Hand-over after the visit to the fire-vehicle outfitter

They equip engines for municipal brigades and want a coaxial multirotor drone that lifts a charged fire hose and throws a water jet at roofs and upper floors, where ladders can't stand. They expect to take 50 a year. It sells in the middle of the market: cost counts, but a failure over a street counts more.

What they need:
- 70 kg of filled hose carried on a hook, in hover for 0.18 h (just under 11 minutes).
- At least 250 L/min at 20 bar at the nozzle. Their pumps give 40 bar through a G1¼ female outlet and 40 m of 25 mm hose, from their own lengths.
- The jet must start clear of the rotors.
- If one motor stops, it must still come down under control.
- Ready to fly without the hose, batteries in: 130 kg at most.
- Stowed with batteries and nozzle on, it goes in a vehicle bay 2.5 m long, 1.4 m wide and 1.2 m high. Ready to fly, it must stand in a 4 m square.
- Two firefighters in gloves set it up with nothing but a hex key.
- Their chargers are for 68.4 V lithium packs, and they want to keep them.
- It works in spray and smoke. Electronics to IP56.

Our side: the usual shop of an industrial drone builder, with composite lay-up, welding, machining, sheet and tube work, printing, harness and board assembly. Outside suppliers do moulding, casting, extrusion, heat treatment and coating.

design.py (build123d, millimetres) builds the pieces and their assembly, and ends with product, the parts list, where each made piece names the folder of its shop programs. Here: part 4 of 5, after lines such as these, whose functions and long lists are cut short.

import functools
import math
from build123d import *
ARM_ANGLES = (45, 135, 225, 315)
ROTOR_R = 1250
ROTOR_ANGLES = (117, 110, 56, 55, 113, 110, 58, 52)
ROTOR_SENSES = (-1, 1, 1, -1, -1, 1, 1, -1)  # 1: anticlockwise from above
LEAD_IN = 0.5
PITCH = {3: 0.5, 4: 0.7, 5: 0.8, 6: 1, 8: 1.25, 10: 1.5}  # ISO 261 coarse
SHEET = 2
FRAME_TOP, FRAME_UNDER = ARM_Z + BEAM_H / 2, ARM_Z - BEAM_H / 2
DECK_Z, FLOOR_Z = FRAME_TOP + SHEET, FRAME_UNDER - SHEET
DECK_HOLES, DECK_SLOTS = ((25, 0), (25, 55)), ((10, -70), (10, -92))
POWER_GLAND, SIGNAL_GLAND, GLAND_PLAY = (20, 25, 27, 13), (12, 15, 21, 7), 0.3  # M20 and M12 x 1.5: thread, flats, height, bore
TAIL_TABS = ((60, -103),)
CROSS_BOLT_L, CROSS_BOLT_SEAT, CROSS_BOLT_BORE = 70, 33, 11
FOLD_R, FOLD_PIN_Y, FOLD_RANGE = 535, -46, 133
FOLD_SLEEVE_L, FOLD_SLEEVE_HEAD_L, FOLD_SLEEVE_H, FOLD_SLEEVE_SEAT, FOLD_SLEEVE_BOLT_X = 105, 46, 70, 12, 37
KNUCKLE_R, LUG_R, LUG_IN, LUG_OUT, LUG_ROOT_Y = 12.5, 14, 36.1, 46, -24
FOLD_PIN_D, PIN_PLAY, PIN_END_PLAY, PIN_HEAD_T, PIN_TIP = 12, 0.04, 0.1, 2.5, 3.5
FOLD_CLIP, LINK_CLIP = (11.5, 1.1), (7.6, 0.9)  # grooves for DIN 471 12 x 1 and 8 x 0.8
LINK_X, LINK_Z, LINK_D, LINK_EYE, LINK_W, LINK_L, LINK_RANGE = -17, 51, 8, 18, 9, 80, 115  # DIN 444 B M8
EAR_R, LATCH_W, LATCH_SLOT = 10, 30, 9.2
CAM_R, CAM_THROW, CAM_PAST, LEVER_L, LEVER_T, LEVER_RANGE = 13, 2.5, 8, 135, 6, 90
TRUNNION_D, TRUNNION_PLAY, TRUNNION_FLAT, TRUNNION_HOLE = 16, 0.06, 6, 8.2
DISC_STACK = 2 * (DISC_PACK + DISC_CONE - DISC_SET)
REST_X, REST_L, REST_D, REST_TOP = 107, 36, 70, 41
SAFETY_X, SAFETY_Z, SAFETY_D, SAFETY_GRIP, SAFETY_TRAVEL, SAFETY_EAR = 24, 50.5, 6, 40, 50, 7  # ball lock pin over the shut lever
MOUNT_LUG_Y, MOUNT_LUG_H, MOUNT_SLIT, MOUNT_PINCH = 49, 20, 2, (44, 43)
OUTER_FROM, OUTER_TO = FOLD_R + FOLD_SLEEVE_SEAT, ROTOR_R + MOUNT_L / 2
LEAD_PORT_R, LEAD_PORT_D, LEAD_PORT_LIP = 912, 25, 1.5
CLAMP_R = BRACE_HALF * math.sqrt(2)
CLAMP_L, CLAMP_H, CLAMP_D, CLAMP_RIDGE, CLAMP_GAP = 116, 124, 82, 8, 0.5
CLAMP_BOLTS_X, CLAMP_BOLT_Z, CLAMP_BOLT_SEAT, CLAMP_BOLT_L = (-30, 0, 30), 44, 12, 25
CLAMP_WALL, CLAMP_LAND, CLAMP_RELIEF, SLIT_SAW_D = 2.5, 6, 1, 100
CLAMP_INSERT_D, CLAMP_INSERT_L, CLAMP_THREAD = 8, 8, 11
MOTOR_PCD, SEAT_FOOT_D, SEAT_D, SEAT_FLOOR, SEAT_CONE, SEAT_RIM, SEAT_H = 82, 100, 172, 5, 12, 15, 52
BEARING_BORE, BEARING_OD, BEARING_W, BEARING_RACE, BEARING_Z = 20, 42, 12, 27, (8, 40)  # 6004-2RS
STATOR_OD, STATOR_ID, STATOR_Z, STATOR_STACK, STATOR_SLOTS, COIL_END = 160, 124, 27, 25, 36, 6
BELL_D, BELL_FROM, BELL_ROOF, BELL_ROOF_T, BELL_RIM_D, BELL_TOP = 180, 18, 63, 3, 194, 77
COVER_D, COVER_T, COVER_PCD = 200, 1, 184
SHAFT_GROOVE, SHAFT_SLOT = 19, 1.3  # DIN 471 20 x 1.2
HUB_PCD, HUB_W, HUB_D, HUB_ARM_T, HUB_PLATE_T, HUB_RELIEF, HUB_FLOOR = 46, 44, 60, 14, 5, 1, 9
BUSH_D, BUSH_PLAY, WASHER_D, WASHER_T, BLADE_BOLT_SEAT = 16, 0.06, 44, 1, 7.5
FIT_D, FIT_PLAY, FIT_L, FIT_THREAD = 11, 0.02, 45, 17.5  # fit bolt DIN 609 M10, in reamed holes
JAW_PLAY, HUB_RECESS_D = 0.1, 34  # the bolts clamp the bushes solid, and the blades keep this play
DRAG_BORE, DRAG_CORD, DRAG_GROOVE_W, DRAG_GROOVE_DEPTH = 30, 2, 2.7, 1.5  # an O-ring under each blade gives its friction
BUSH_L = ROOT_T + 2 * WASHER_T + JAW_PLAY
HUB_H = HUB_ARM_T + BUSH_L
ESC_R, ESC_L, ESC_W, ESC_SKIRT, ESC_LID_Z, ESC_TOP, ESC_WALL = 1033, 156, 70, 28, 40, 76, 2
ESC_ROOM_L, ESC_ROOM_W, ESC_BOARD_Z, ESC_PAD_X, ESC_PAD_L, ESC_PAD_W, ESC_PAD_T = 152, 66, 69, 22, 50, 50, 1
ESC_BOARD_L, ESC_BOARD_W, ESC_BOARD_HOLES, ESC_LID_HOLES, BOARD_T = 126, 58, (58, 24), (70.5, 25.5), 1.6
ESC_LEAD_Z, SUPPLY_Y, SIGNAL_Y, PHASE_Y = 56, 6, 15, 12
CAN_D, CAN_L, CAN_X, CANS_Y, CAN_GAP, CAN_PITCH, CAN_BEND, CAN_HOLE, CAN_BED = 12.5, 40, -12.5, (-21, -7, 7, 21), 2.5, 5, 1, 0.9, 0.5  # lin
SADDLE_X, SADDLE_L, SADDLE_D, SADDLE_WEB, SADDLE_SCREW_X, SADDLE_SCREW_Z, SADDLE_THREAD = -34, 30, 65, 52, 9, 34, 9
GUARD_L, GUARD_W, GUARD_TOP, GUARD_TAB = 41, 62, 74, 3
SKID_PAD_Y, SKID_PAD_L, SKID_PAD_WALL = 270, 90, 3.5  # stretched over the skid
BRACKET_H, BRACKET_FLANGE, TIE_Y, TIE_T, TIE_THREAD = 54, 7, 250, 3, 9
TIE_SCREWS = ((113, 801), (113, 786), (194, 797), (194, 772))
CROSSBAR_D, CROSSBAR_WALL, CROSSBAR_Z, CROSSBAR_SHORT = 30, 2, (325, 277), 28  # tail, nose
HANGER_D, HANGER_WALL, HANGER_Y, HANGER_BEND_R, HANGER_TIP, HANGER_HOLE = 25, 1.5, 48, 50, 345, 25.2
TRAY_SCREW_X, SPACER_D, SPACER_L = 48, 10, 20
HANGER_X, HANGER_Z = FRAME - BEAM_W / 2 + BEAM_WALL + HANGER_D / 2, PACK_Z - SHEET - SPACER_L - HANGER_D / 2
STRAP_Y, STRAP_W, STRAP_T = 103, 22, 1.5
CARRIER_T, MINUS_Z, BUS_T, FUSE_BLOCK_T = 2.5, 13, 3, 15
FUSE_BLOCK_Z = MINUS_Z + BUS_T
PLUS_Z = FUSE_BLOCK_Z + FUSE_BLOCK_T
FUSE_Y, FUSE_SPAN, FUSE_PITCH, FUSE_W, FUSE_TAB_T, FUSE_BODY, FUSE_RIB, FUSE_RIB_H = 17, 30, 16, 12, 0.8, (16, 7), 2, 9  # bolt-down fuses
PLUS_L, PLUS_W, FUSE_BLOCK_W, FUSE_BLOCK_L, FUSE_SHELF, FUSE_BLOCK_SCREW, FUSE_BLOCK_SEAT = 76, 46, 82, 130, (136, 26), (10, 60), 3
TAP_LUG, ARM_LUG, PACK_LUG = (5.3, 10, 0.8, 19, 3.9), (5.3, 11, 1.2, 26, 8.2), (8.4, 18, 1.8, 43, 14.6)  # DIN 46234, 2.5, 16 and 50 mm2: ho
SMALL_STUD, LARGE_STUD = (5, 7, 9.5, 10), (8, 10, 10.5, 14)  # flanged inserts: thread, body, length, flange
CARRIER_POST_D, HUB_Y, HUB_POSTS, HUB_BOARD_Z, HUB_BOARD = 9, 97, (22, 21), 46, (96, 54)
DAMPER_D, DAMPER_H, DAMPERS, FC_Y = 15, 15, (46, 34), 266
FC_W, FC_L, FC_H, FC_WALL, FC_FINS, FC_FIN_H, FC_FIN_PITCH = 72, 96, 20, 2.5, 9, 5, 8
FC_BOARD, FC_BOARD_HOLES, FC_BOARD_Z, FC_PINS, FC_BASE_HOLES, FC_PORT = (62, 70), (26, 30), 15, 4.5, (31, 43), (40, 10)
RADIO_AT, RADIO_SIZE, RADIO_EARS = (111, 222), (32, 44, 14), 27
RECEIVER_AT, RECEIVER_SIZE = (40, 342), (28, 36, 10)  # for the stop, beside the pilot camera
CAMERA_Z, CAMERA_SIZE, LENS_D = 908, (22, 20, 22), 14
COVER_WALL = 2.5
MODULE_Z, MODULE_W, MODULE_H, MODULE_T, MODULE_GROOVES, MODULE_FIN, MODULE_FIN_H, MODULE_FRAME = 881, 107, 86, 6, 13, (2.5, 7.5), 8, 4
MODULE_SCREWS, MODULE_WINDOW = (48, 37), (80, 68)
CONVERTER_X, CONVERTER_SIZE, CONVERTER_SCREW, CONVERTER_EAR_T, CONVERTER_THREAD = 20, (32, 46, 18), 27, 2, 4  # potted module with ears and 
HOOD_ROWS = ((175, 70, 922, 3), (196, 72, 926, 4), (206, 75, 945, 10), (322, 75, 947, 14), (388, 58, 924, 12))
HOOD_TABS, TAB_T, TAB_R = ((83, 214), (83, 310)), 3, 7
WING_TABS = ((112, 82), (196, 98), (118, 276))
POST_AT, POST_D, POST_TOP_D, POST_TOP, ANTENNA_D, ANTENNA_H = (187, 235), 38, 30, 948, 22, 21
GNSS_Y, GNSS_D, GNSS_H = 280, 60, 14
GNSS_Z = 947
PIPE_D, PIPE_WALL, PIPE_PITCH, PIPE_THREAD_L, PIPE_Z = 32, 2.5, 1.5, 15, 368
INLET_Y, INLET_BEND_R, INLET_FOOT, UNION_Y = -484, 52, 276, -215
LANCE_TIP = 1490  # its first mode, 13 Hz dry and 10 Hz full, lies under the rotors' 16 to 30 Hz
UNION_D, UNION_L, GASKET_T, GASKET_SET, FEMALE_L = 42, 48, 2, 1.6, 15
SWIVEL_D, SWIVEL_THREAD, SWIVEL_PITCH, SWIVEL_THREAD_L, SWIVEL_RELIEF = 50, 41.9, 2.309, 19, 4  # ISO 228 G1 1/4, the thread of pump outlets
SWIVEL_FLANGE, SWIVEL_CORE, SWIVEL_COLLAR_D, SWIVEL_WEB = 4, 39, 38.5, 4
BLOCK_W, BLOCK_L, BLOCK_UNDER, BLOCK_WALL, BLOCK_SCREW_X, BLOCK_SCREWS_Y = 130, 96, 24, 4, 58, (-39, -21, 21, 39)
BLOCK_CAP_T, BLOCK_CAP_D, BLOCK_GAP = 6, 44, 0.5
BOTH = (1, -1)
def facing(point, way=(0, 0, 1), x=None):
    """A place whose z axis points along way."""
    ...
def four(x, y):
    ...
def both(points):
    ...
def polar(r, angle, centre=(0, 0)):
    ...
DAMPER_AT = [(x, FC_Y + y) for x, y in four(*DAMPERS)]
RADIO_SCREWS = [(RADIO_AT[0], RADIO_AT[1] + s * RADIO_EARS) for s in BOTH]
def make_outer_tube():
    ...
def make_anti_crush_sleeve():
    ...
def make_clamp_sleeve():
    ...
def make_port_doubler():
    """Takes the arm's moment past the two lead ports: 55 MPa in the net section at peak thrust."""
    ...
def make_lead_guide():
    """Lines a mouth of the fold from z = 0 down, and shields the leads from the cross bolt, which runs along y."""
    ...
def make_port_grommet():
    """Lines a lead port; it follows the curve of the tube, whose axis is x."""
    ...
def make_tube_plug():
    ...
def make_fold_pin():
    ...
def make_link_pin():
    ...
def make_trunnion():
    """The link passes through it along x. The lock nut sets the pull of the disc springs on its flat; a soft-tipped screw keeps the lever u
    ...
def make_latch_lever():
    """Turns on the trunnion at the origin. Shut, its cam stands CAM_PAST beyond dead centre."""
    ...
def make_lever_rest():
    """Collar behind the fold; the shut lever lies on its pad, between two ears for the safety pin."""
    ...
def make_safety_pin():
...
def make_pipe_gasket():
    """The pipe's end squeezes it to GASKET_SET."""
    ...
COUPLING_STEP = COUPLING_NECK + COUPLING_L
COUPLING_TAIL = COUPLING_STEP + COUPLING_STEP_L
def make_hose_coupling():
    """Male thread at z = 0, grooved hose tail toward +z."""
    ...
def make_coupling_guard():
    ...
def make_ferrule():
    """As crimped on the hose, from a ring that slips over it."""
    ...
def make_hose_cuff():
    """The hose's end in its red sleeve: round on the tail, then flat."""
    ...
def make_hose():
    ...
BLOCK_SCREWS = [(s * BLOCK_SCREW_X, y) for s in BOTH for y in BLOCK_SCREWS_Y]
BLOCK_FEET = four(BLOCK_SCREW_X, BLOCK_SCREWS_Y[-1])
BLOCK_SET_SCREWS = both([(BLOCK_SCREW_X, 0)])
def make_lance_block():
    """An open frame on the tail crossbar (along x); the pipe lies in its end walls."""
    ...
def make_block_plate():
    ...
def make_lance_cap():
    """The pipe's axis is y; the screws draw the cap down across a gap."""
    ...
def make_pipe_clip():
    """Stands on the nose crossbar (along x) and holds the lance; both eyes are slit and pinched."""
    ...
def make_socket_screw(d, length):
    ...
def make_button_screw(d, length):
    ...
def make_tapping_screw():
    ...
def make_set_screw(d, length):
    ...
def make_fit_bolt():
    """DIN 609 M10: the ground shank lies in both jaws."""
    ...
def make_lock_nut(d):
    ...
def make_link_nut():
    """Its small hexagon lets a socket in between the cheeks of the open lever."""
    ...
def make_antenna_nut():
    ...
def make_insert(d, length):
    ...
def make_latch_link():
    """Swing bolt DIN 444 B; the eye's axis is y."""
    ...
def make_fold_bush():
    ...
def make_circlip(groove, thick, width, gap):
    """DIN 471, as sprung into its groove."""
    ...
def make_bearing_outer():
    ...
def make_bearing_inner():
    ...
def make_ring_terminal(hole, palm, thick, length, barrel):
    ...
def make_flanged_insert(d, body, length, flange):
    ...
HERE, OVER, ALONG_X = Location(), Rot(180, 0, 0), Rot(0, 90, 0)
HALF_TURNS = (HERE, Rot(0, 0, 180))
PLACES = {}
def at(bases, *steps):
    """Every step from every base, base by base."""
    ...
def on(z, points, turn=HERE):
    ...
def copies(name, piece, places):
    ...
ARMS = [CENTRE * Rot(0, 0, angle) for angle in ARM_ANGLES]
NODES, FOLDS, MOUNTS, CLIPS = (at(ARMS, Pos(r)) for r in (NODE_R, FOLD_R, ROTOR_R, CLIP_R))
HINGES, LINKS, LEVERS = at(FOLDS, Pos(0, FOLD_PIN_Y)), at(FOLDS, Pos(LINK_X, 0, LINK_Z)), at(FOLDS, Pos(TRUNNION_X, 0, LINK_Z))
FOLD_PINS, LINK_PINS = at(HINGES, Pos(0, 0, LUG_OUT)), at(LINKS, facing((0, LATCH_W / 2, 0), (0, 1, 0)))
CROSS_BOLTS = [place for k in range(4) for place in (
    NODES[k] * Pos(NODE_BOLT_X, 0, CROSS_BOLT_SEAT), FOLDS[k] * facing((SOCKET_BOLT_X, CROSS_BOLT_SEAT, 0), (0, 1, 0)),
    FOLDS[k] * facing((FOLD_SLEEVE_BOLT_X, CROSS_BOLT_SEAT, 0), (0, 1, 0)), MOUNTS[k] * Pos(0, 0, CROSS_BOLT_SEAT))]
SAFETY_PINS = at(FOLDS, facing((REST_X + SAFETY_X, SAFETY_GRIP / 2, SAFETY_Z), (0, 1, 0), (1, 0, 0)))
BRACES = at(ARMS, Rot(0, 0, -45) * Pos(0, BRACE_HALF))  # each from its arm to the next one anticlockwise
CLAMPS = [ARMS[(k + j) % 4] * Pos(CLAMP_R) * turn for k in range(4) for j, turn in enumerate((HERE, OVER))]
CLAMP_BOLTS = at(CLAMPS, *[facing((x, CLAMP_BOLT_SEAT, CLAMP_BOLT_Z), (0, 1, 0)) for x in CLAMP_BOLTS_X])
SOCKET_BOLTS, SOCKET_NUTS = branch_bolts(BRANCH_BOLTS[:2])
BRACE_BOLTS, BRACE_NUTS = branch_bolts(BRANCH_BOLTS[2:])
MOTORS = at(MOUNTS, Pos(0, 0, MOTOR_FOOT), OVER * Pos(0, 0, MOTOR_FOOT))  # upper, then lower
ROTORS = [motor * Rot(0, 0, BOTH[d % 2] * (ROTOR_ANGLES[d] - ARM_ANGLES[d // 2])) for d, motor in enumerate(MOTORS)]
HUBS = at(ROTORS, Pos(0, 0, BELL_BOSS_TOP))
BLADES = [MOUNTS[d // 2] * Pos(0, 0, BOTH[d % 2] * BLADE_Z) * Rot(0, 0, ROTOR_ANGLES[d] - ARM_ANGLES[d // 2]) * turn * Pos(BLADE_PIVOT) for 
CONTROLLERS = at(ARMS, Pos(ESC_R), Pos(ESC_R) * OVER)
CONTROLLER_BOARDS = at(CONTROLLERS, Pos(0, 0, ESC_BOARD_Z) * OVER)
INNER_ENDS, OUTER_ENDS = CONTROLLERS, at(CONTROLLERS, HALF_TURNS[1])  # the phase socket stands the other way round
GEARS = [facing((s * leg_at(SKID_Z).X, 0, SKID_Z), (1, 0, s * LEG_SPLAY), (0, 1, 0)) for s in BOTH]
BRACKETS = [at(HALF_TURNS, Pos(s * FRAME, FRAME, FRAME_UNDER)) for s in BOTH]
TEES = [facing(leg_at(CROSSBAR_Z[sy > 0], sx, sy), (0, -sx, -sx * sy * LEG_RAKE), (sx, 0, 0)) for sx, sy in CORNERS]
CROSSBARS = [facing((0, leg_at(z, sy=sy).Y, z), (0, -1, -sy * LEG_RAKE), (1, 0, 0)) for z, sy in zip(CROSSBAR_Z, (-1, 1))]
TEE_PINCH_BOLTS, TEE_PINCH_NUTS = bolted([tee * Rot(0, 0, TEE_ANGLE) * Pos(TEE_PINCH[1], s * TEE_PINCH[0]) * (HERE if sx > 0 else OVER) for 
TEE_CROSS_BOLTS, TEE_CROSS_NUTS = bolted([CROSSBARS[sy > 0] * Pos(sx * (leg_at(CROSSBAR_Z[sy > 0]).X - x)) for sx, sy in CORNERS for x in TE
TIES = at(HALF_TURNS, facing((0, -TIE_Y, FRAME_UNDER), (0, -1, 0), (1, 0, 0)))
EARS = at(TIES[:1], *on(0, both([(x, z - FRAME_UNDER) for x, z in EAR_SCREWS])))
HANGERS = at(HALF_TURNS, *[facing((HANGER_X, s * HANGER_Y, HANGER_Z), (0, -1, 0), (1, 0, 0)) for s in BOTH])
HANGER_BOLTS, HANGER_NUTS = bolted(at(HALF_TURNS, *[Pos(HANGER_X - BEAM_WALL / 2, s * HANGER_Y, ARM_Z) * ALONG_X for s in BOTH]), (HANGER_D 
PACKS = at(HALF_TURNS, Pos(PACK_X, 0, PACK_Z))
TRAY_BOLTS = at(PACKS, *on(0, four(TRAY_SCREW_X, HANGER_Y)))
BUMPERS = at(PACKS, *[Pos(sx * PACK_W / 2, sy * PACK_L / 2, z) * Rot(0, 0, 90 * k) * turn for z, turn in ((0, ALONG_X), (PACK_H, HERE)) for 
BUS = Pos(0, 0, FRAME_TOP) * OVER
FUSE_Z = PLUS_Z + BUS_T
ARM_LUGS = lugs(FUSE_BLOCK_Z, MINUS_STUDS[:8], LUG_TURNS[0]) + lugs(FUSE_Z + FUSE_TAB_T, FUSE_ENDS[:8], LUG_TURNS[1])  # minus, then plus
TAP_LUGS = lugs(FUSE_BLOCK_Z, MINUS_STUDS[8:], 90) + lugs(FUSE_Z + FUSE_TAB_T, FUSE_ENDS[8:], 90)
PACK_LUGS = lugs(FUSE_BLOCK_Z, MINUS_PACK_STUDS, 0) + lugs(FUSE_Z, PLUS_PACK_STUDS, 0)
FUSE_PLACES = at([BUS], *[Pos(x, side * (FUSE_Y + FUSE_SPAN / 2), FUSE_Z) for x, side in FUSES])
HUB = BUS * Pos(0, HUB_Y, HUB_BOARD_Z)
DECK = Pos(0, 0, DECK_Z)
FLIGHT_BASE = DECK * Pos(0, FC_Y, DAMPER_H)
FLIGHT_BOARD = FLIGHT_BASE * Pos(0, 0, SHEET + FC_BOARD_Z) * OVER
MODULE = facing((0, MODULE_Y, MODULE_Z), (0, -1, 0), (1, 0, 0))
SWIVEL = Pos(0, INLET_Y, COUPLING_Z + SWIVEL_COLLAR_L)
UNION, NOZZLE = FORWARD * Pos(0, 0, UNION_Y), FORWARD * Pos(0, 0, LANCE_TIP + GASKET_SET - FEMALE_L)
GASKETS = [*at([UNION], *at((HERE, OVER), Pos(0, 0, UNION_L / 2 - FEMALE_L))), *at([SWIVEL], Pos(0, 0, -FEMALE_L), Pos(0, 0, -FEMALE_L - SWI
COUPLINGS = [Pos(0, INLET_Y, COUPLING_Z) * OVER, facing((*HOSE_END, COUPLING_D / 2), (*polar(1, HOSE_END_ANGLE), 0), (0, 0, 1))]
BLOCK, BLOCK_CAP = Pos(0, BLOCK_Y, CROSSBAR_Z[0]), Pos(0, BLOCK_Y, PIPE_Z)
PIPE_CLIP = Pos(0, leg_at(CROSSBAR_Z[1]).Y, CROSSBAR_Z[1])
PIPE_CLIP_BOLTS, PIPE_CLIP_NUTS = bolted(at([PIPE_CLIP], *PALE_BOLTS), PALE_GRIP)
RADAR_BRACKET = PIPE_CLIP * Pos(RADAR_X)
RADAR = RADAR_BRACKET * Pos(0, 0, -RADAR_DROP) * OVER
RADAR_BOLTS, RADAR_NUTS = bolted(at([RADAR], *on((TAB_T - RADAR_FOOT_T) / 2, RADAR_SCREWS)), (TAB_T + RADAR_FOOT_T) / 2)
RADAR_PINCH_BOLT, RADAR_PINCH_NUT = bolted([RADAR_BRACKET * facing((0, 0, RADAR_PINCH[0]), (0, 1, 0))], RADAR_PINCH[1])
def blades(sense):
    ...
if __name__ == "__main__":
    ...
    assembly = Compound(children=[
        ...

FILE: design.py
        *copies("Lead guide", make_lead_guide(), at(FOLDS, *[facing((0, 0, 0), (s, 0, 0), (0, 0, 1)) for s in BOTH])),  # Lead guide
        *copies("Fold bush", make_fold_bush(), at(HINGES, *at((HERE, OVER), Pos(0, 0, FOLD_SLEEVE_H / 2)))),  # Fold bush
        *copies("Fold pin", make_fold_pin(), FOLD_PINS),  # Fold pin

        *copies("Fold circlip", make_circlip(FOLD_CLIP[0], 1, 1.8, 3.3), at(FOLD_PINS, OVER * Pos(0, 0, 2 * LUG_OUT + PIN_END_PLAY + 0.05))),  # Fold circlip
        *copies("Link pin", make_link_pin(), LINK_PINS),  # Link pin
        *copies("Link circlip", make_circlip(LINK_CLIP[0], 0.8, 1.5, 2.4), at(LINK_PINS, OVER * Pos(0, 0, LATCH_W + PIN_END_PLAY + 0.05))),  # Link circlip
        *copies("Latch link", make_latch_link(), LINKS),  # Latch link
        *copies("Trunnion", make_trunnion(), at(LEVERS, Rot(90, 0, 0))),  # Trunnion
        *copies("Trunnion screw", make_set_screw(4, 8), at(PLACES["Trunnion"], Pos(0, 0, LINK_D / 2 + 8))),  # Trunnion screw
        *copies("Latch spring", make_latch_spring(), at(LEVERS, Pos(TRUNNION_FLAT) * ALONG_X)),  # Latch spring
        *copies("Link nut", make_link_nut(), at(LEVERS, Pos(TRUNNION_FLAT + DISC_STACK) * ALONG_X)),  # Link nut
        *copies("Latch lever", make_latch_lever(), LEVERS),  # Latch lever
        *copies("Lever rest", make_lever_rest(), at(FOLDS, Pos(REST_X))),  # Lever rest
        *copies("Safety pin", make_safety_pin(), SAFETY_PINS),  # Safety pin
        *copies("Outer tube", make_outer_tube(), at(ARMS, Pos(OUTER_FROM))),  # Outer tube
        *copies("Anti-crush sleeve", make_anti_crush_sleeve(), at(ARMS, Pos(FOLD_R + FOLD_SLEEVE_BOLT_X) * ALONG_X, Pos(ROTOR_R) * Rot(90, 0, 0) * ALONG_X)),  # Anti-crush sleeve
        *copies("Clamp sleeve", make_clamp_sleeve(), at(ARMS, *[Pos(CLAMP_R + s * (CLAMP_L - CLAMP_LAND) / 2) * ALONG_X for s in BOTH])),  # Clamp sleeve
        *copies("Port doubler", make_port_doubler(), at(ARMS, Pos(LEAD_PORT_R) * ALONG_X)),  # Port doubler
        *copies("Port grommet", make_port_grommet(), at(ARMS, Pos(LEAD_PORT_R), Pos(LEAD_PORT_R) * OVER)),  # Port grommet
        *copies("Tube plug", make_tube_plug(), at(ARMS, Pos(OUTER_TO) * ALONG_X)),  # Tube plug
        *copies("Motor mount", make_motor_mount(), MOUNTS),  # Motor mount
        *copies("Mount screw", make_socket_screw(5, 20), at(MOUNTS, *on(MOUNT_LUG_H / 2, both([MOUNT_PINCH])))),  # Mount screw
        *copies("Cross bolt", make_socket_screw(6, CROSS_BOLT_L), CROSS_BOLTS),  # Cross bolt

        *copies("Brace", make_brace(), BRACES),  # Brace
        *copies("Brace clamp", make_brace_clamp(), CLAMPS),  # Brace clamp
        *copies("Clamp insert", ring(CLAMP_INSERT_D, 5, CLAMP_INSERT_L), at(CLAMPS, *[facing(mouth, (0, 1, 0)) * Pos(0, 0, LEAD_IN) for mouth in CLAMP_HOLES[1]])),  # Clamp insert
        *copies("Socket bolt", make_socket_screw(4, 25), SOCKET_BOLTS),  # Socket bolt
        *copies("Socket nut", make_lock_nut(4), SOCKET_NUTS),  # Socket nut
        *copies("Brace bolt", make_socket_screw(4, 40), BRACE_BOLTS),  # Brace bolt
        *copies("Brace nut", make_lock_nut(4), BRACE_NUTS),  # Brace nut
        *copies("Clamp bolt", make_socket_screw(5, CLAMP_BOLT_L), CLAMP_BOLTS),  # Clamp bolt

        *copies("Stator seat", make_stator_seat(), MOTORS),  # Stator seat
        *copies("Stator", make_stator(), at(MOTORS, Pos(0, 0, STATOR_Z))),  # Stator
        *copies("Bearing outer ring", make_bearing_outer(), at(MOTORS, *[Pos(0, 0, z) for z in BEARING_Z])),  # Bearing outer ring
        *copies("Bearing inner ring", make_bearing_inner(), at(ROTORS, *[Pos(0, 0, z) for z in BEARING_Z])),  # Bearing inner ring
        *copies("Motor shaft", make_motor_shaft(), ROTORS),  # Motor shaft
        *copies("Shaft circlip", make_circlip(SHAFT_GROOVE, 1.2, 2.6, 4), at(ROTORS, Pos(0, 0, BEARING_Z[0] - 1.2))),  # Shaft circlip
        *copies("Bearing spacer", make_bearing_spacer(), at(MOTORS, Pos(0, 0, BEARING_Z[0] + BEARING_W))),  # Bearing spacer
        *copies("Inner spacer", make_inner_spacer(), at(ROTORS, Pos(0, 0, BEARING_Z[0] + BEARING_W))),  # Inner spacer
        *copies("Bearing cap", make_bearing_cap(), MOTORS),  # Bearing cap
        *copies("Motor screw", make_socket_screw(6, 12), at(MOTORS, *on(SEAT_FLOOR, MOTOR_SCREWS))),  # Motor screw
        *copies("Motor bell", make_motor_bell(), ROTORS),  # Motor bell
        *copies("Magnet ring", make_magnet_ring(), at(ROTORS, Pos(0, 0, MAGNET_Z))),  # Magnet ring
        *copies("Cooling cover", make_cooling_cover(), at(ROTORS, Pos(0, 0, BELL_TOP))),  # Cooling cover
        *copies("Cover screw", make_button_screw(3, 6), at(ROTORS, *on(BELL_TOP + COVER_T, COVER_SCREWS))),  # Cover screw

        *copies("Rotor hub", make_rotor_hub(), HUBS),  # Rotor hub
        *copies("Hub plate", make_hub_plate(), at(HUBS, Pos(0, 0, HUB_H))),  # Hub plate
        *copies("Hub screw", make_socket_screw(6, 60), at(HUBS, *on(HUB_H + HUB_PLATE_T, HUB_SCREWS))),  # Hub screw
        *copies("Blade bolt", make_fit_bolt(), at(HUBS, *on(BLADE_BOLT_SEAT, PIVOTS, OVER))),  # Blade bolt
        *copies("Blade nut", make_lock_nut(10), at(HUBS, *on(HUB_H + HUB_PLATE_T, PIVOTS))),  # Blade nut
        *copies("Blade bush", make_blade_bush(), at(HUBS, *on(HUB_ARM_T + BUSH_L / 2, PIVOTS))),  # Blade bush
        *copies("Drag ring", make_drag_ring(), at(HUBS, *on(HUB_ARM_T - DRAG_GROOVE_DEPTH + DRAG_CORD / 2, PIVOTS))),  # Drag ring
        *copies("Friction washer", make_friction_washer(), at(HUBS, *[Pos(x, y, z) for x, y in PIVOTS for z in (HUB_ARM_T + JAW_PLAY, HUB_H - WASHER_T)])),  # Friction washer
        *copies("Blade CCW", make_blade_ccw(), [BLADES[b] for b in blades(1)]),  # Blade CCW
        *copies("Blade CW", make_blade_cw(), [BLADES[b] for b in blades(-1)]),  # Blade CW

        *copies("Controller saddle", make_controller_saddle(), at(ARMS, facing((ESC_R + SADDLE_X, 0, 0), (1, 0, 0), (0, 1, 0)))),  # Controller saddle
        *copies("Controller case", make_controller_case(), CONTROLLERS),  # Controller case
        *copies("Gap filler", make_gap_filler(), at(CONTROLLERS, Pos(ESC_PAD_X, 0, ESC_BOARD_Z))),  # Gap filler
        *copies("Controller board", make_controller_board(), CONTROLLER_BOARDS),  # Controller board
        *copies("Board screw", make_button_screw(3, 5), at(CONTROLLER_BOARDS, *on(BOARD_T, four(*ESC_BOARD_HOLES))) + at([FLIGHT_BOARD], *on(BOARD_T, four(*FC_BOARD_HOLES)))),  # Board screw
        *copies("Link capacitor", make_link_capacitor(), at(CONTROLLERS, *[Pos(CAN_X, y) * HALF_TURNS[s < 0] for s, y in CANS])),  # Link capacitor
        *copies("Capacitor bed", make_capacitor_bed(), CONTROLLERS),  # Capacitor bed
        *copies("Supply socket", make_supply_socket(), INNER_ENDS),  # Supply socket
        *copies("Supply plug", make_lead_plug(), at(INNER_ENDS, Pos(-ESC_L / 2, 0, ESC_LEAD_Z))),  # Supply plug
        *copies("Phase socket", make_phase_socket(), OUTER_ENDS),  # Phase socket
        *copies("Phase plug", make_lead_plug(), at(OUTER_ENDS, Pos(-ESC_L / 2, 0, ESC_LEAD_Z))),  # Phase plug
        *copies("Controller lid", make_controller_lid(), at(CONTROLLERS, Pos(0, 0, ESC_LID_Z))),  # Controller lid
        *copies("Phase guard", make_phase_guard(), at(CONTROLLERS, Pos(ESC_L / 2))),  # Phase guard
        *copies("Lid screw", make_button_screw(3, 10), at(CONTROLLERS, *[Pos(x, y, ESC_LID_Z - GUARD_TAB * (x > 0)) * OVER for x, y in four(*ESC_LID_HOLES)])),  # Lid screw
        *copies("Saddle screw", make_button_screw(4, 10), at(CONTROLLERS, *[facing((SADDLE_X + x, s * ESC_W / 2, SADDLE_SCREW_Z), (0, s, 0)) for x, s in SADDLE_SCREWS])),  # Saddle screw

        *copies("Gear frame", make_gear_frame(), GEARS),  # Gear frame
        *copies("Skid pad", make_skid_pad(), at(GEARS, Pos(SKID_PAD_Y), Pos(-SKID_PAD_Y))),  # Skid pad
        *copies("Leg bracket right", make_leg_bracket_right(), BRACKETS[0]),  # Leg bracket right
        *copies("Leg bracket left", make_leg_bracket_left(), BRACKETS[1]),  # Leg bracket left
        *copies("Bracket screw", make_socket_screw(6, 16), [place * Pos(s * x, y, -BRACKET_FLANGE) * OVER for s, places in zip(BOTH, BRACKETS) for place in places for x, y in BRACKET_SCREWS]),  # Bracket screw
        *copies("Tail tie", make_tail_tie(), [TIES[0]]),  # Tail tie
        *copies("Nose tie", make_nose_tie(), [TIES[1]]),  # Nose tie
        *copies("Tie screw", make_button_screw(5, 10), at(TIES, *on(TIE_T, both([(x, z - FRAME_UNDER) for x, z in TIE_SCREWS])))),  # Tie screw
        *copies("Leg tee", make_leg_tee(), TEES),  # Leg tee
        *copies("Tee bolt", make_socket_screw(4, 20), TEE_PINCH_BOLTS),  # Tee bolt
        *copies("Tee nut", make_lock_nut(4), TEE_PINCH_NUTS),  # Tee nut
        *copies("Tail crossbar", make_tail_crossbar(), [CROSSBARS[0]]),  # Tail crossbar
        *copies("Nose crossbar", make_nose_crossbar(), [CROSSBARS[1]]),  # Nose crossbar
        *copies("Crossbar bolt", make_socket_screw(4, 45), TEE_CROSS_BOLTS),  # Crossbar bolt
        *copies("Crossbar nut", make_lock_nut(4), TEE_CROSS_NUTS),  # Crossbar nut

        *copies("Hanger", make_hanger(), HANGERS),  # Hanger
        *copies("Hanger cap", make_hanger_cap(), at(HANGERS, Pos(HANGER_TIP - HANGER_X) * ALONG_X)),  # Hanger cap
        *copies("Hanger bolt", make_socket_screw(5, 35), HANGER_BOLTS),  # Hanger bolt
        *copies("Hanger nut", make_lock_nut(5), HANGER_NUTS),  # Hanger nut
        *copies("Pack tray", make_pack_tray(), at(PACKS, Pos(0, 0, -SHEET))),  # Pack tray
        *copies("Tray bolt", make_button_screw(5, 55), TRAY_BOLTS),  # Tray bolt
        *copies("Tray spacer", ring(SPACER_D, 5.3, SPACER_L), at(TRAY_BOLTS, Pos(0, 0, -SHEET - SPACER_L))),  # Tray spacer
        *copies("Tray nut", make_lock_nut(5), at(TRAY_BOLTS, Pos(0, 0, -SHEET - SPACER_L - HANGER_D) * OVER)),  # Tray nut
        *copies("Battery pack", make_pack_case(), PACKS),  # Battery pack
        *copies("Pack bumper", make_pack_bumper(), BUMPERS),  # Pack bumper
        *copies("Pack socket", make_pack_socket(), PACKS),  # Pack socket
        *copies("Pack plug", make_pack_plug(), at(PACKS, PLUG_PLACE)),  # Pack plug
        *copies("Pack strap", make_pack_strap(), at(PACKS, Pos(0, STRAP_Y), Pos(0, -STRAP_Y))),  # Pack strap

        *copies("Bus carrier", make_bus_carrier(), [BUS]),  # Bus carrier
        *copies("Minus bus plate", make_minus_bus_plate(), [BUS * Pos(0, 0, MINUS_Z)]),  # Minus bus plate
        *copies("Fuse block", make_fuse_block(), [BUS * Pos(0, 0, FUSE_BLOCK_Z)]),  # Fuse block
        *copies("Plus bus plate", make_plus_bus_plate(), [BUS * Pos(0, 0, PLUS_Z)]),  # Plus bus plate
        *copies("Small stud insert", make_flanged_insert(*SMALL_STUD), at([BUS], *on(MINUS_Z, MINUS_STUDS), *on(PLUS_Z, FUSE_FEEDS), *on(FUSE_Z, FUSE_ENDS))),  # Small stud insert
        *copies("Large stud insert", make_flanged_insert(*LARGE_STUD), at([BUS], *on(MINUS_Z, MINUS_PACK_STUDS), *on(PLUS_Z, PLUS_PACK_STUDS))),  # Large stud insert
        *copies("Carrier screw", make_tapping_screw(), on(DECK_Z, both(DECK_HOLES)) + at([BUS], *on(FUSE_BLOCK_Z + FUSE_BLOCK_SEAT, four(*FUSE_BLOCK_SCREW)), *on(HUB_BOARD_Z + BOARD_T, HUB_SCREWS_AT))),  # Carrier screw
        *copies("Branch fuse", make_fuse(), FUSE_PLACES[:8]),  # Branch fuse
        *copies("Tap fuse", make_fuse(), FUSE_PLACES[8:]),  # Tap fuse
        *copies("Fuse screw", make_button_screw(5, 10), at([BUS], *on(FUSE_Z + FUSE_TAB_T, FUSE_FEEDS))),  # Fuse screw
        *copies("Arm lug", make_ring_terminal(*ARM_LUG), ARM_LUGS),  # Arm lug
        *copies("Arm lug screw", make_button_screw(5, 10), at(ARM_LUGS, Pos(0, 0, ARM_LUG[2]))),  # Arm lug screw
        *copies("Pack lug", make_ring_terminal(*PACK_LUG), PACK_LUGS),  # Pack lug
        *copies("Pack lug screw", make_button_screw(8, 14), at(PACK_LUGS, Pos(0, 0, PACK_LUG[2]))),  # Pack lug screw
        *copies("Tap lug", make_ring_terminal(*TAP_LUG), TAP_LUGS),  # Tap lug
        *copies("Tap lug screw", make_button_screw(5, 10), at(TAP_LUGS, Pos(0, 0, TAP_LUG[2]))),  # Tap lug screw
        *copies("Hub board", make_hub_board(), [HUB]),  # Hub board

        *copies("Damper", make_damper(), on(DECK_Z, DAMPER_AT)),  # Damper
        *copies("Flight base", make_flight_base(), [FLIGHT_BASE]),  # Flight base
        *copies("Damper screw", make_button_screw(4, 6), at([FLIGHT_BASE], *on(SHEET, four(*DAMPERS)))),  # Damper screw
        *copies("Flight case", make_flight_case(), [FLIGHT_BASE * Pos(0, 0, SHEET)]),  # Flight case
        *copies("Trunk seal", make_trunk_seal(), [FLIGHT_BASE * facing((0, FC_WALL - FC_L / 2, SHEET + FC_PORT[1] / 2), (0, -1, 0), (1, 0, 0))]),  # Trunk seal
        *copies("Sensor seal", make_sensor_seal(), [FLIGHT_BASE * facing((0, FC_L / 2, SHEET + FC_PORT[1] / 2), (0, -1, 0), (1, 0, 0))]),  # Sensor seal
        *copies("Vent patch", make_vent_patch(), [FLIGHT_BASE * Pos(0, 0, SHEET)]),  # Vent patch
        *copies("Flight board", make_flight_board(), [FLIGHT_BOARD]),  # Flight board
        *copies("Flight case screw", make_button_screw(3, 6), at([FLIGHT_BASE], *on(0, four(*FC_BASE_HOLES), OVER))),  # Flight case screw
        *copies("Radio", make_radio(), [DECK * Pos(*RADIO_AT)]),  # Radio
        *copies("Stop receiver", make_stop_receiver(), [DECK * Pos(*RECEIVER_AT)]),  # Stop receiver
        *copies("Radar bracket", make_radar_bracket(), [RADAR_BRACKET]),  # Radar bracket
        *copies("Ground radar", make_ground_radar(), [RADAR]),  # Ground radar
        *copies("Radar bolt", make_socket_screw(4, 14), RADAR_BOLTS),  # Radar bolt
        *copies("Radar nut", make_lock_nut(4), RADAR_NUTS),  # Radar nut
        *copies("Radar pinch bolt", make_socket_screw(4, 20), RADAR_PINCH_BOLT),  # Radar pinch bolt
        *copies("Radar pinch nut", make_lock_nut(4), RADAR_PINCH_NUT),  # Radar pinch nut
        *copies("Pilot camera", make_pilot_camera(), [Pos(0, HOOD_ROWS[-1][0] - COVER_WALL, CAMERA_Z)]),  # Pilot camera
        *copies("Deck screw", make_button_screw(4, 8), on(DECK_Z + TAB_T, RADIO_SCREWS + both(HOOD_TABS + WING_TABS + TAIL_TABS)) + at(EARS, Pos(0, 0, TIE_T))),  # Deck screw
        *copies("Hood", make_hood(), [DECK]),  # Hood
        *copies("Satellite antenna", make_satellite_antenna(), [Pos(0, GNSS_Y, GNSS_Z)]),  # Satellite antenna
        *copies("Wing right", make_wing_right(), [DECK]),  # Wing right
        *copies("Wing left", make_wing_left(), [DECK]),  # Wing left
        *copies("Antenna", make_antenna(), on(POST_TOP, both([POST_AT]))),  # Antenna
        *copies("Antenna nut", make_antenna_nut(), on(POST_TOP - TAB_T, both([POST_AT]), OVER)),  # Antenna nut
        *copies("Tail cover", make_tail_cover(), [DECK]),  # Tail cover
        *copies("Insert", make_insert(4, 6), EARS),  # Insert
        *copies("Small insert", make_insert(3, 4), at([MODULE], *on(0, four(*MODULE_SCREWS)))),  # Small insert
        *copies("Heat sink", make_ribbed_module(), [MODULE]),  # Heat sink
        *copies("Heat sink screw", make_button_screw(3, 10), at([MODULE], *on(MODULE_T, four(*MODULE_SCREWS)))),  # Heat sink screw
        *copies("Converter", make_converter(), at([MODULE], *on(0, both([(CONVERTER_X, 0)]), OVER))),  # Converter
        *copies("Converter screw", make_button_screw(3, 5), at([MODULE], *on(-CONVERTER_EAR_T, CONVERTER_SCREWS, OVER))),  # Converter screw

        *copies("Lance block", make_lance_block(), [BLOCK]),  # Lance block
        *copies("Block plate", make_block_plate(), [BLOCK * Pos(0, 0, -BLOCK_UNDER - SHEET)]),  # Block plate
        *copies("Plate screw", make_button_screw(4, 8), at([BLOCK], *on(-BLOCK_UNDER - SHEET, BLOCK_FEET, OVER))),  # Plate screw
        *copies("Set screw", make_set_screw(6, 10), at([BLOCK], *on(-CROSSBAR_D / 2 - 10, BLOCK_SET_SCREWS, OVER))),  # Set screw
        *copies("Lance cap", make_lance_cap(), [BLOCK_CAP]),  # Lance cap
        *copies("Cap screw", make_socket_screw(5, 14), at([BLOCK_CAP], *on(BLOCK_CAP_T, BLOCK_SCREWS))),  # Cap screw
        *copies("Pipe clip", make_pipe_clip(), [PIPE_CLIP]),  # Pipe clip
        *copies("Pipe clip bolt", make_socket_screw(4, 20), PIPE_CLIP_BOLTS),  # Pipe clip bolt
        *copies("Pipe clip nut", make_lock_nut(4), PIPE_CLIP_NUTS),  # Pipe clip nut
        *copies("Inlet bend", make_inlet_bend(), [facing((0, INLET_Y, PIPE_Z), (1, 0, 0), (0, 1, 0))]),  # Inlet bend
        *copies("Pipe union", make_pipe_union(), [UNION]),  # Pipe union
        *copies("Lance", make_lance(), [Pos(0, LANCE_FROM, PIPE_Z) * Rot(0, 0, 90)]),  # Lance
        *copies("Nozzle", make_nozzle(), [NOZZLE]),  # Nozzle
        *copies("Swivel collar", make_swivel_collar(), [SWIVEL]),  # Swivel collar
        *copies("Swivel nut", make_swivel_nut(), [SWIVEL * Pos(0, 0, SWIVEL_FLANGE - SWIVEL_L)]),  # Swivel nut
        *copies("Pipe gasket", make_pipe_gasket(), GASKETS),  # Pipe gasket
        *copies("Hose coupling", make_hose_coupling(), COUPLINGS),  # Hose coupling

        *copies("Coupling guard", make_coupling_guard(), [COUPLINGS[0] * Pos(0, 0, COUPLING_STEP)]),  # Coupling guard
        *copies("Ferrule", make_ferrule(), at(COUPLINGS, Pos(0, 0, COUPLING_TAIL))),  # Ferrule
        *copies("Hose end", make_hose_cuff(), at(COUPLINGS, Pos(0, 0, COUPLING_TAIL))),  # Hose end
        *copies("Hose", make_hose(), [HERE]),  # Hose
    ])

    # ------------------------------------------------------------ pieces
    AL, SHEET_AL, STRONG_AL, TUBE_AL, NYLON = "aluminium 6061-T6", "aluminium 5052-H32", "aluminium 7075-T6", "aluminium 6063-T6", "PA12"
    BLACK, BRIGHT, A2, BLACK_NYLON, GREY_NYLON = "black anodised", "aluminium", "stainless steel", "#222326 plastic", "#5d636b plastic"

    def made(material, finish, *names, **more):
        return {name: {"folder": name.lower().replace(" ", "_").replace("-", "_"), "material": material, "finish": finish, **more} for name in names}

    def standard(designation, *names, finish="black zinc flake"):
        return {name: {"bought": designation, "finish": finish} for name in names}

    def unit(name, material, finish, grams, **more):
        return {"bought": name, "material": material, "finish": finish, "grams": grams, **more}

    def thread(male, d, start, end, pitch=None):
        return {"male": male, "d": d, "pitch": pitch or PITCH.get(d, PIPE_PITCH), "from": list(start), "to": list(end)}

    def pipe_threads(male, *spans, d=PIPE_D, pitch=PIPE_PITCH):
        return {"threads": [thread(male, d, start, end, pitch) for start, end in spans]}

    def stud_insert(d, body, length, flange, grams):
        return unit(f"flanged brass heat-set insert M{d}, {body} x {length}, flange {flange}", "brass", "brass", grams, threads=[thread(False, d, (0, 0, 0), (0, 0, -length))])

    def gland(d, cable, grams):
        return unit(f"dome-top nylon gland M{d} x 1.5, IP68, for leads of {cable} mm", "PA6", BLACK_NYLON, grams, threads=[thread(True, d, (0, 0, 0), (0, 0, -8))])

    def gland_nut(d, high, grams):
        return unit(f"gland lock nut M{d} x 1.5, nylon", "PA6", BLACK_NYLON, grams, threads=[thread(False, d, (0, 0, 0), (0, 0, high))])

    MOTOR_SET = "frameless outer-rotor brushless motor set 160 x 25, 36 slots 42 poles, 68.4 V, 22 N m rated, 36 N m peak"
    PACK = "lithium flight battery 18S 68.4 V 41 Ah with management board, thermistors, fuse, pre-charge, transistor switch and a stop input that opens it"
    HOSE = "lay-flat fire hose 25 mm, 4.0 MPa working pressure, polyester jacket, EPDM lining, sleeved ends"
    BEARING = "deep groove ball bearing 6004-2RS, 20 x 42 x 12, two contact seals"
    FILLER = "two-part thermal gap filler, 3.6 W/mK"
    pieces = {
        **made(AL, BLACK, "Root node", "Load bar", "Fork collar", "Fold socket", "Fold sleeve", "Latch lever", "Motor mount", "Stator seat", "Motor bell", "Bearing cap", "Controller saddle", "Controller case",
               "Leg bracket right", "Leg bracket left", "Flight case", "Lance block", "Lance cap", "Tail crossbar", "Nose crossbar", "Gear frame", "Hanger", "Brace", "Tail tie", "Nose tie"),
        **made(TUBE_AL, BLACK, "Side beam", "Tail beam", "Nose beam"),
        **made(STRONG_AL, BLACK, "Stub tube", "Outer tube", "Rotor hub", "Hub plate"),
        **made(SHEET_AL, BLACK, "Floor", "Hatch", "Cooling cover", "Controller lid", "Pack tray", "Flight base"),
        **made(SHEET_AL, BRIGHT, "Block plate"), **made(SHEET_AL, BRIGHT, "Ferrule", set=True),
        **made(SHEET_AL, "#8b8e92 anodised", "Deck"),
        **made(AL, BRIGHT, "Anti-crush sleeve", "Clamp sleeve", "Port doubler", "Bearing spacer", "Inner spacer", "Beam pillar"),
        **made(AL, "#4a4f57 paint", "Heat sink"),
        **made("stainless steel 303", "stainless steel", "Trunnion", "Blade bush"),
        **made("stainless steel 420", "stainless steel", "Fold pin", "Link pin"),
        **made("alloy steel 42CrMo4", "nickel", "Motor shaft"),
        **made("aluminium A356", "#34363a paint", "Brace clamp"),
        **made("copper", "tin", "Minus bus plate", "Plus bus plate"),
        **made("acetal (POM)", "black plastic", "Friction washer", "Transport fork"),
        **made("rubber EPDM", "black rubber", "Pipe gasket", "Trunk seal", "Sensor seal", "Beam seal", "Skid pad", "Harness clamp"),
        **made("foam", "black rubber", "Hatch gasket"),
        **made(NYLON, BLACK_NYLON, "Lever rest", "Tube plug", "Phase guard", "Leg tee", "Bus carrier", "Fuse block", "Lead guide", "Radar bracket"),
        **made(NYLON, GREY_NYLON, "Tail cover", "Hood", "Wing right", "Wing left"),
        **made(NYLON, "#dcdad2 plastic", "Pipe clip"),
        **made(NYLON, "#f0482c plastic", "Coupling guard"),
        **made("FR4", "green", "Controller board", "Hub board", "Flight board"),
        **made("stainless steel 304", "black paint", "Inlet bend", **pipe_threads(True, *[((*end, 0), (*polar(PIPE_THREAD_L, way, end), 0)) for end, way in ((INLET_CORNERS[0], 90), (INLET_CORNERS[-1], 180))])),
        **made(AL, BRIGHT, "Lance", **pipe_threads(True, ((0, 0, 0), (PIPE_THREAD_L, 0, 0)), ((LANCE_TIP - LANCE_FROM, 0, 0), (LANCE_TIP - LANCE_FROM - PIPE_THREAD_L, 0, 0)))),
        **made(AL, BLACK, "Pipe union", **pipe_threads(False, *[((0, 0, s * UNION_L / 2), (0, 0, s * (UNION_L / 2 - FEMALE_L + 3))) for s in BOTH])),
        **made(AL, BLACK, "Swivel collar", **pipe_threads(False, ((0, 0, 0), (0, 0, 3 - FEMALE_L)))),
        **made(AL, BLACK, "Swivel nut", **pipe_threads(False, ((0, 0, 0), (0, 0, SWIVEL_THREAD_L - SWIVEL_RELIEF)), d=SWIVEL_THREAD, pitch=SWIVEL_PITCH)),
        **made(AL, BRIGHT, "Nozzle", **pipe_threads(False, ((0, 0, 0), (0, 0, FEMALE_L - 3)))),
        **made(AL, "gold", "Hose coupling", **pipe_threads(True, ((0, 0, 0), (0, 0, COUPLING_NECK - SWIVEL_RELIEF)), d=SWIVEL_THREAD, pitch=SWIVEL_PITCH)),

        # Screws into metal are set with medium thread lock, all but the clamp bolts, which are undone for folding and lock in their inserts; the fixed pipe threads take thread sealant.
        **standard("ISO7380 M3x5", "Board screw", "Converter screw"), **standard("ISO7380 M3x6", "Cover screw", "Flight case screw"),
        **standard("ISO7380 M3x10", "Lid screw", "Heat sink screw"), **standard("ISO7380 M4x6", "Damper screw"), **standard("ISO7380 M4x6", "Port screw", finish=A2),
        **standard("ISO7380 M4x8", "Deck screw", "Plate screw", "Hatch screw"), **standard("ISO7380 M4x10", "Saddle screw"), **standard("ISO7380 M5x10", "Tie screw", finish=A2),
        **standard("ISO7380 M5x12", "Frame screw"), **standard("ISO7380 M5x55", "Tray bolt"), **standard("ISO7380 M6x14", "Pillar screw"),
        **standard("ISO4762 M4x20", "Collar bolt", "Tee bolt", "Pipe clip bolt", "Radar pinch bolt"), **standard("ISO4762 M4x14", "Radar bolt"), **standard("ISO4762 M4x25", "Socket bolt"), **standard("ISO4762 M4x40", "Brace bolt"),
        **standard("ISO4762 M4x45", "Crossbar bolt"), **standard("ISO7380 M5x25", "Fork screw"),
        **standard("ISO4762 M5x14", "Cap screw"), **standard("ISO4762 M5x20", "Mount screw"), **standard("ISO4762 M5x25", "Clamp bolt"), **standard("ISO4762 M5x35", "Hanger bolt"),
        **standard("ISO4762 M6x12", "Motor screw"), **standard("ISO4762 M6x16", "Bracket screw"), **standard("ISO4762 M6x60", "Hub screw"), **standard("ISO4762 M6x70", "Cross bolt"),
        **standard("ISO4762 M6x35", "Load bar bolt"), **standard("ISO4026 M6x10", "Set screw"), **standard("TAPPING 2.9x9.5", "Carrier screw"),
        **standard("ISO10511 M4", "Collar nut", "Socket nut", "Brace nut", "Tee nut", "Crossbar nut", "Pipe clip nut", "Radar nut", "Radar pinch nut"), **standard("ISO7040 M5", "Tray nut", "Hanger nut"),
        **standard("ISO7040 M10", "Blade nut", finish="zinc steel"), **standard("ISO4035 M8", "Antenna nut"),
        **standard("ISO7380 M5x10", "Tap lug screw", "Arm lug screw", "Fuse screw", finish=A2), **standard("ISO7380 M8x14", "Pack lug screw", finish=A2),
        **standard(f"ORING {DRAG_BORE}x{DRAG_CORD}", "Drag ring", finish="black rubber"),
        **standard("CLINCH M4", "Clinch nut", "Hatch nut", finish=A2), **standard("INSERT M4x6", "Insert", finish="brass"), **standard("INSERT M3x4", "Small insert", finish="brass"),

        "Bearing outer ring": unit(BEARING, "steel", "steel", 46),
        "Bearing inner ring": unit(BEARING, "steel", "steel", 23),
        "Fold bush": unit("flanged composite bush 12 x 14 x 12, flange 20", "steel", "bronze", 5),
        "Fold circlip": unit("shaft circlip DIN 471 12 x 1, groove 11.5 x 1.1", "spring steel", "black zinc flake", 0.5, flexible=True),
        "Link circlip": unit("shaft circlip DIN 471 8 x 0.8, groove 7.6 x 0.9", "spring steel", "black zinc flake", 0.2, flexible=True),
        "Shaft circlip": unit("shaft circlip DIN 471 20 x 1.2, groove 19 x 1.3", "spring steel", "black zinc flake", 1.3, flexible=True),
        "Latch link": unit("swing bolt DIN 444 B M8 x 80, 8.8", "steel", "black zinc flake", 40, threads=[thread(True, 8, (LINK_L, 0, 0), (LINK_L - 22, 0, 0))]),
        "Link nut": unit("all-metal lock nut M8 with flange and 10 mm hexagon, K type", "steel", "zinc steel", 3, threads=[thread(False, LINK_D, (0, 0, 0), (0, 0, 8))]),
        "Latch spring": unit("disc springs DIN 2093 A 16 x 8.2 x 0.9, two packs of three, 3030 N at 0.5 mm", "spring steel", "black zinc flake", 6.3),
        "Trunnion screw": unit("nylon-tipped grub screw M4 x 8", "stainless steel 304", A2, 0.5, threads=[thread(True, 4, (0, 0, 0), (0, 0, -8))]),
        "Safety pin": unit("ball lock pin 6 x 40, T handle, stainless, 16 kN double shear", "stainless steel 304", BLACK_NYLON, 18),
        "Clamp insert": unit("self-locking stainless thread insert M5, outside M8 x 8", "stainless steel 303", A2, 1.6,
                             threads=[thread(male, d, (0, 0, 0), (0, 0, CLAMP_INSERT_L)) for male, d in ((True, CLAMP_INSERT_D), (False, 5))]),
        "Blade bolt": unit("hexagon fit bolt DIN 609 M10 x 45, 10.9, shank 11 k6", "steel", "zinc steel", 41, threads=[thread(True, 10, (0, 0, FIT_THREAD - FIT_L), (0, 0, -FIT_L))]),
        "Small stud insert": stud_insert(*SMALL_STUD, 1.9), "Large stud insert": stud_insert(*LARGE_STUD, 3.2),
        "Power gland": gland(POWER_GLAND[0], "7 to 13", 11), "Power gland nut": gland_nut(POWER_GLAND[0], 6, 1.8),
        "Signal gland": gland(SIGNAL_GLAND[0], "3.5 to 7", 3.5), "Signal gland nut": gland_nut(SIGNAL_GLAND[0], 5, 0.9),
        "Hole plug": unit("sealing hole plug 10 mm, flat head 13", "TPU", BLACK_NYLON, 0.4),
        "Vent patch": unit("self-adhesive vent 10 mm, ePTFE membrane on a polyester ring, IP67", "PET", "white plastic", 0.1),
        "Load bar spacer": unit("aluminium spacer 6.6 x 16 x 4", "aluminium", BLACK, 1.8),
        "Eye bolt": unit("eye bolt DIN580 M8, 140 kg, stainless A2", "stainless steel 304", "stainless steel", 47, threads=[thread(True, 8, (0, 0, 0), (0, 0, -13))]),
        "Snap hook": unit("scaffold snap hook EN 362, 60 mm gate, 22 kN", "steel", "zinc steel", 520),
        "Tray spacer": unit("aluminium spacer sleeve 5.3 x 10 x 20", "aluminium", BLACK, 3.1),
        "Grommet": unit("push-in grommet with tapered lip, 20 mm hole, 15 mm bore, 2 mm panel", "rubber", "black rubber", 2),
        "Deck grommet": unit("sealing grommet IP67, 20 mm hole, cable 7 to 10 mm, 2 mm panel", "rubber", "black rubber", 2.5),
        "Port grommet": unit("thin-lipped grommet, 25 mm hole, 22 mm bore, 5 mm wall", "rubber", "black rubber", 1.8),
        "Hanger cap": unit("ribbed plug for 25 x 1.5 tube", "PE", BLACK_NYLON, 3, flexible=True),
        "Stator": unit(MOTOR_SET, "electrical steel M270-35A", "copper", 1200),
        "Magnet ring": unit(MOTOR_SET, "steel", "nickel", 450),
        "Blade CCW": unit("folding propeller blade 61 x 34 in, anticlockwise", "carbon composite", "#25282a plastic", 300),
        "Blade CW": unit("folding propeller blade 61 x 34 in, clockwise", "carbon composite", "#25282a plastic", 300),
        "Gap filler": unit(FILLER, "silicone", "grey rubber", 7.5),
        "Capacitor bed": unit(FILLER, "silicone", "grey rubber", 5.5),
        "Link capacitor": unit("low-ESR electrolytic capacitor 390 uF 100 V, 12.5 x 40, ripple 3.9 A at 125 C", "aluminium", "#1c2b4a plastic", 7.5),
        "Supply socket": unit("sealed keyed board socket, 2 poles 140 A and 4 signal pins, angled legs", "PA6-GF30", BLACK_NYLON, 24),
        "Supply plug": unit("sealed keyed cable plug, 2 poles 140 A and 4 signal pins, with latch", "PA6-GF30", BLACK_NYLON, 20),
        "Phase socket": unit("sealed keyed board socket, 3 poles 120 A, angled legs", "PA6-GF30", BLACK_NYLON, 24),
        "Phase plug": unit("sealed keyed cable plug, 3 poles 120 A, with latch", "PA6-GF30", BLACK_NYLON, 20),
        "Branch fuse": unit("bolt-down fuse 125 A, 125 V DC, breaks 10 kA, M5 at 30 mm", "copper", "tin", 4.5),
        "Tap fuse": unit("bolt-down fuse 10 A, 125 V DC, breaks 10 kA, M5 at 30 mm", "copper", "tin", 4.5),
        "Battery pack": unit(PACK, "aluminium", "#c9cbcd paint", 16080),
        "Pack bumper": unit(PACK, "TPU", BLACK_NYLON, 13),
        "Pack socket": unit(PACK, "PA6-GF30", BLACK_NYLON, 116),
        "Pack plug": unit("keyed battery plug, 2 poles 500 A with 14 mm contacts and 4 signal pins, with latch and sealing ring", "PA6-GF30", BLACK_NYLON, 250),
        "Pack strap": unit("webbing strap 22 mm with cam buckle", "polyester webbing", "black fabric", 60, flexible=True),
        "Tap lug": unit("crimp cable lug DIN 46234 5-2.5", "copper", "tin", 0.9),
        "Arm lug": unit("crimp cable lug DIN 46234 5-16", "copper", "tin", 3.9),
        "Pack lug": unit("crimp cable lug DIN 46234 8-50", "copper", "tin", 17.5),
        "Damper": unit("rubber buffer mount 15 x 15 M4, stud 10 mm and tapped hole", "rubber", "black rubber", 7,
                       threads=[thread(True, 4, (0, 0, 0), (0, 0, -10)), thread(False, 4, (0, 0, DAMPER_H), (0, 0, DAMPER_H - 5))]),
        "Radio": unit("control and video radio 2.4 GHz, 12 V 6 W", "aluminium", BLACK, 45),
        "Stop receiver": unit("coded stop receiver with inner antenna and switched output, 12 V 1 W", "PC", BLACK_NYLON, 12),
        "Ground radar": unit("radar altimeter 24 GHz, CAN, 12 V 2 W", "PC", BLACK_NYLON, 80),
        "Pilot camera": unit("pilot camera, 12 V 2 W", "ABS", BLACK_NYLON, 18),
        "Satellite antenna": unit("GNSS receiver with antenna and compass, CAN, 12 V 1 W", "ASA", "#2c2f34 plastic", 48),
        "Antenna": unit("stub antenna 2.4 GHz, M8 stud", "ASA", BLACK_NYLON, 14, threads=[thread(True, 8, (0, 0, 0), (0, 0, -10))]),
        "Converter": unit("potted DC converter 43-101 V to 12 V, 36 W, IP67, with surge clamp and leads", "aluminium", BLACK, 48),
        "Hose": unit(HOSE, "polyester fabric", "#e4dcc8 fabric", 2600, flexible=True),
        "Hose end": unit(HOSE, "rubber EPDM", "#ee4238 rubber", 40, flexible=True),
    }

    # ------------------------------------------------------------ bodies, joins and joints
    def share(name, k=0, of=1):
        """Numbers, from 0, of the k-th of so many equal shares of a piece's copies."""
        return range(k * len(PLACES[name]) // of, (k + 1) * len(PLACES[name]) // of)

    def one(name, i=0):
        return f"{name}-{i + 1}"

    def each(*names, k=0, of=1):
        return [one(name, i) for name in names for i in share(name, k, of)]

    def blade(b):
        sense = ROTOR_SENSES[b // 2]
        return "Blade CCW" if sense > 0 else "Blade CW", blades(sense).index(b)

    def point(place, *local):
        return [round(v, 3) for v in (place * Pos(*(local or (0, 0, 0)))).position]

    def way(place, *local):
        return [round(v, 5) + 0 for v in (place * Pos(*local)).position - place.position]

    def paired(how, many, few):
        """Joins each copy of one piece to its share of the other's."""
        return [[one(many, i), one(few, i * len(PLACES[few]) // len(PLACES[many])), how] for i in share(many)]

    ARM_PIECES = ("Fold sleeve", "Fold bush", "Lever rest", "Outer tube", "Anti-crush sleeve", "Clamp sleeve", "Port doubler", "Port grommet", "Tube plug", "Motor mount", "Mount screw", "Stator seat", "Stator", "Bearing outer ring", "Bearing spacer", "Bearing cap",
                  "Motor screw", "Controller saddle", "Controller case", "Gap filler", "Controller board", "Link capacitor", "Capacitor bed", "Supply socket", "Supply plug",
                  "Phase socket", "Phase plug", "Controller lid", "Phase guard", "Lid screw", "Saddle screw")
    ROTOR_PIECES = ("Bearing inner ring", "Motor shaft", "Shaft circlip", "Motor bell", "Magnet ring", "Cooling cover", "Cover screw", "Rotor hub", "Hub plate", "Hub screw", "Blade bolt", "Blade nut",
                    "Blade bush", "Friction washer", "Drag ring", "Inner spacer")
    BRACE_PIECES = ("Brace", "Brace clamp", "Clamp insert", "Socket bolt", "Socket nut", "Brace bolt", "Brace nut")
    ARM, ROTOR, BRACE = ([f"{word} {i + 1}" for i in range(count)] for word, count in (("arm", 4), ("rotor", 8), ("brace", 4)))
    BLADE, BOLT = [f"blade {b // 2 + 1}{'ab'[b % 2]}" for b in range(16)], [f"clamp bolt {i + 1}" for i in share("Clamp bolt")]
    bodies = {"frame": ["Deck-1"]}
    for k in range(4):
        bodies[ARM[k]] = each(*ARM_PIECES, k=k, of=4) + each("Cross bolt", k=2 * k + 1, of=8) + each("Board screw", k=2 * k, of=9) + each("Board screw", k=2 * k + 1, of=9) + [one("Lead guide", 2 * k + 1)]
        bodies[f"safety pin {k + 1}"] = [one("Safety pin", k)]
        bodies[f"link {k + 1}"] = each("Latch link", "Trunnion", "Trunnion screw", "Latch spring", "Link nut", k=k, of=4)
        bodies[f"lever {k + 1}"] = [one("Latch lever", k)]
        bodies[BRACE[k]] = each(*BRACE_PIECES, k=k, of=4)
    bodies |= {ROTOR[d]: each(*ROTOR_PIECES, k=d, of=8) for d in range(8)}
    bodies |= {BLADE[b]: [one(*blade(b))] for b in range(16)}
    bodies |= {BOLT[i]: [one("Clamp bolt", i)] for i in share("Clamp bolt")}

    joins = [
        *paired("glue", "Stub tube", "Root node"), *paired("glue", "Fold socket", "Stub tube"), *paired("glue", "Outer tube", "Fold sleeve"), *paired("glue", "Anti-crush sleeve", "Outer tube"),
        *paired("glue", "Lever rest", "Outer tube"), *paired("glue", "Controller saddle", "Outer tube"), *paired("glue", "Stator", "Stator seat"), *paired("glue", "Magnet ring", "Motor bell"),
        *paired("glue", "Leg bracket right", "Gear frame"), ["Leg bracket left-1", "Gear frame-2", "glue"], ["Leg bracket left-2", "Gear frame-1", "glue"],
        *paired("glue", "Stop receiver", "Deck"), *paired("glue", "Pilot camera", "Hood"), *paired("glue", "Satellite antenna", "Hood"), *paired("glue", "Coupling guard", "Hose coupling"), *paired("glue", "Tube plug", "Outer tube"),
        *paired("glue", "Harness clamp", "Stub tube"), *paired("glue", "Clamp sleeve", "Outer tube"), *paired("glue", "Port doubler", "Outer tube"),
        *[[one("Lead guide", i), one(("Fold socket", "Fold sleeve")[i % 2], i // 2), "glue"] for i in share("Lead guide")],
        *paired("glue", "Bearing outer ring", "Stator seat"),  # retaining compound
        *[[one("Root node", k), beam, "glue"] for k, side in enumerate((0, 1, 1, 0)) for beam in (one("Side beam", side), one(("Nose beam", "Tail beam")[k // 2]))],  # epoxy on the tongues: 4 MPa at peak thrust
        *[[sheet, frame, "glue"] for sheet in each("Deck", "Floor") for frame in each("Side beam", "Nose beam", "Tail beam")],  # laid in sealant, as are the hangers and the five below
        ["Bus carrier-1", "Deck-1", "glue"], ["Beam seal-1", "Tail beam-1", "glue"], *[[name, "Flight case-1", "glue"] for name in each("Trunk seal", "Sensor seal", "Flight base")],
        ["Vent patch-1", "Flight base-1", "glue"], *paired("solder", "Link capacitor", "Controller board"), *paired("solder", "Supply socket", "Controller board"), *paired("solder", "Phase socket", "Controller board"),
        *paired("glue", "Gap filler", "Controller case"), *paired("glue", "Capacitor bed", "Controller lid"),  # it cures against the metal, and clings without an adhesive
        *[join for name in ("Controller lid", "Supply socket", "Phase socket") for join in paired("glue", name, "Controller case")],
        *paired("glue", "Pack bumper", "Battery pack"), *paired("glue", "Pack socket", "Battery pack"),  # parts of the pack, fastened by its maker
        *paired("press", "Fold bush", "Fold sleeve"), *paired("press", "Bearing inner ring", "Motor shaft"),
        *paired("press", "Bearing cap", "Stator seat"), *paired("press", "Clinch nut", "Deck"), *paired("press", "Hatch nut", "Floor"), *paired("press", "Insert", "Tail cover"),
        *paired("press", "Small insert", "Tail cover"), *paired("press", "Skid pad", "Gear frame"), *paired("press", "Hanger cap", "Hanger"),
        *[[one(name, i), one("Fuse block" if i >= under else "Bus carrier"), "press"] for name, under in (("Small stud insert", len(MINUS_STUDS)), ("Large stud insert", 2)) for i in share(name)],
        *[[one("Hole plug", i), one("Side beam", i % 2), "press"] for i in share("Hole plug")],
        *[join for kind in ("Pack", "Supply", "Phase") for join in paired("press", f"{kind} plug", f"{kind} socket")],  # pushed in over a sealing ring; what holds each is its own latch, which is not drawn
        *paired("clamp", "Fork collar", "Stub tube"), *paired("clamp", "Motor mount", "Outer tube"), *paired("clamp", "Brace clamp", "Brace"),
        *[[one("Leg tee", i), one("Gear frame", i % 2), "clamp"] for i in range(4)],
        ["Radar bracket-1", "Nose crossbar-1", "clamp"], ["Pipe clip-1", "Nose crossbar-1", "clamp"], ["Pipe clip-1", "Lance-1", "clamp"], ["Lance cap-1", "Inlet bend-1", "clamp"],
        *paired("crimp", "Ferrule", "Hose end"), *paired("crimp", "Hose end", "Hose coupling"),
        *paired("tie", "Pack strap", "Battery pack"),
    ]

    BOLT_TURNS, NEIGHBOUR_FOLD = 360 * CLAMP_BOLT_L / PITCH[5], 100
    BRACE_TRAVEL = 450  # an unbolted brace is carried away by hand

    def unlatched(k):
        return {f"safety pin {k + 1}": SAFETY_TRAVEL, f"lever {k + 1}": LEVER_RANGE, f"link {k + 1}": LINK_RANGE}

    def stowed(k):
        """Hubs across the arm and blades laid along it, toward the body."""
        pose = {}
        for d in (2 * k, 2 * k + 1):
            turn = (ARM_ANGLES[k] + 90 - ROTOR_ANGLES[d] + 180) % 360 - 180
            pose |= {ROTOR[d]: turn, BLADE[2 * d]: 90, BLADE[2 * d + 1]: -90}
        return pose

    UNBOLTED = dict.fromkeys(BOLT, BOLT_TURNS)
    UNBRACED = UNBOLTED | dict.fromkeys(BRACE, BRACE_TRAVEL)
    joints, stops, limbs, followers = [], [], [], []
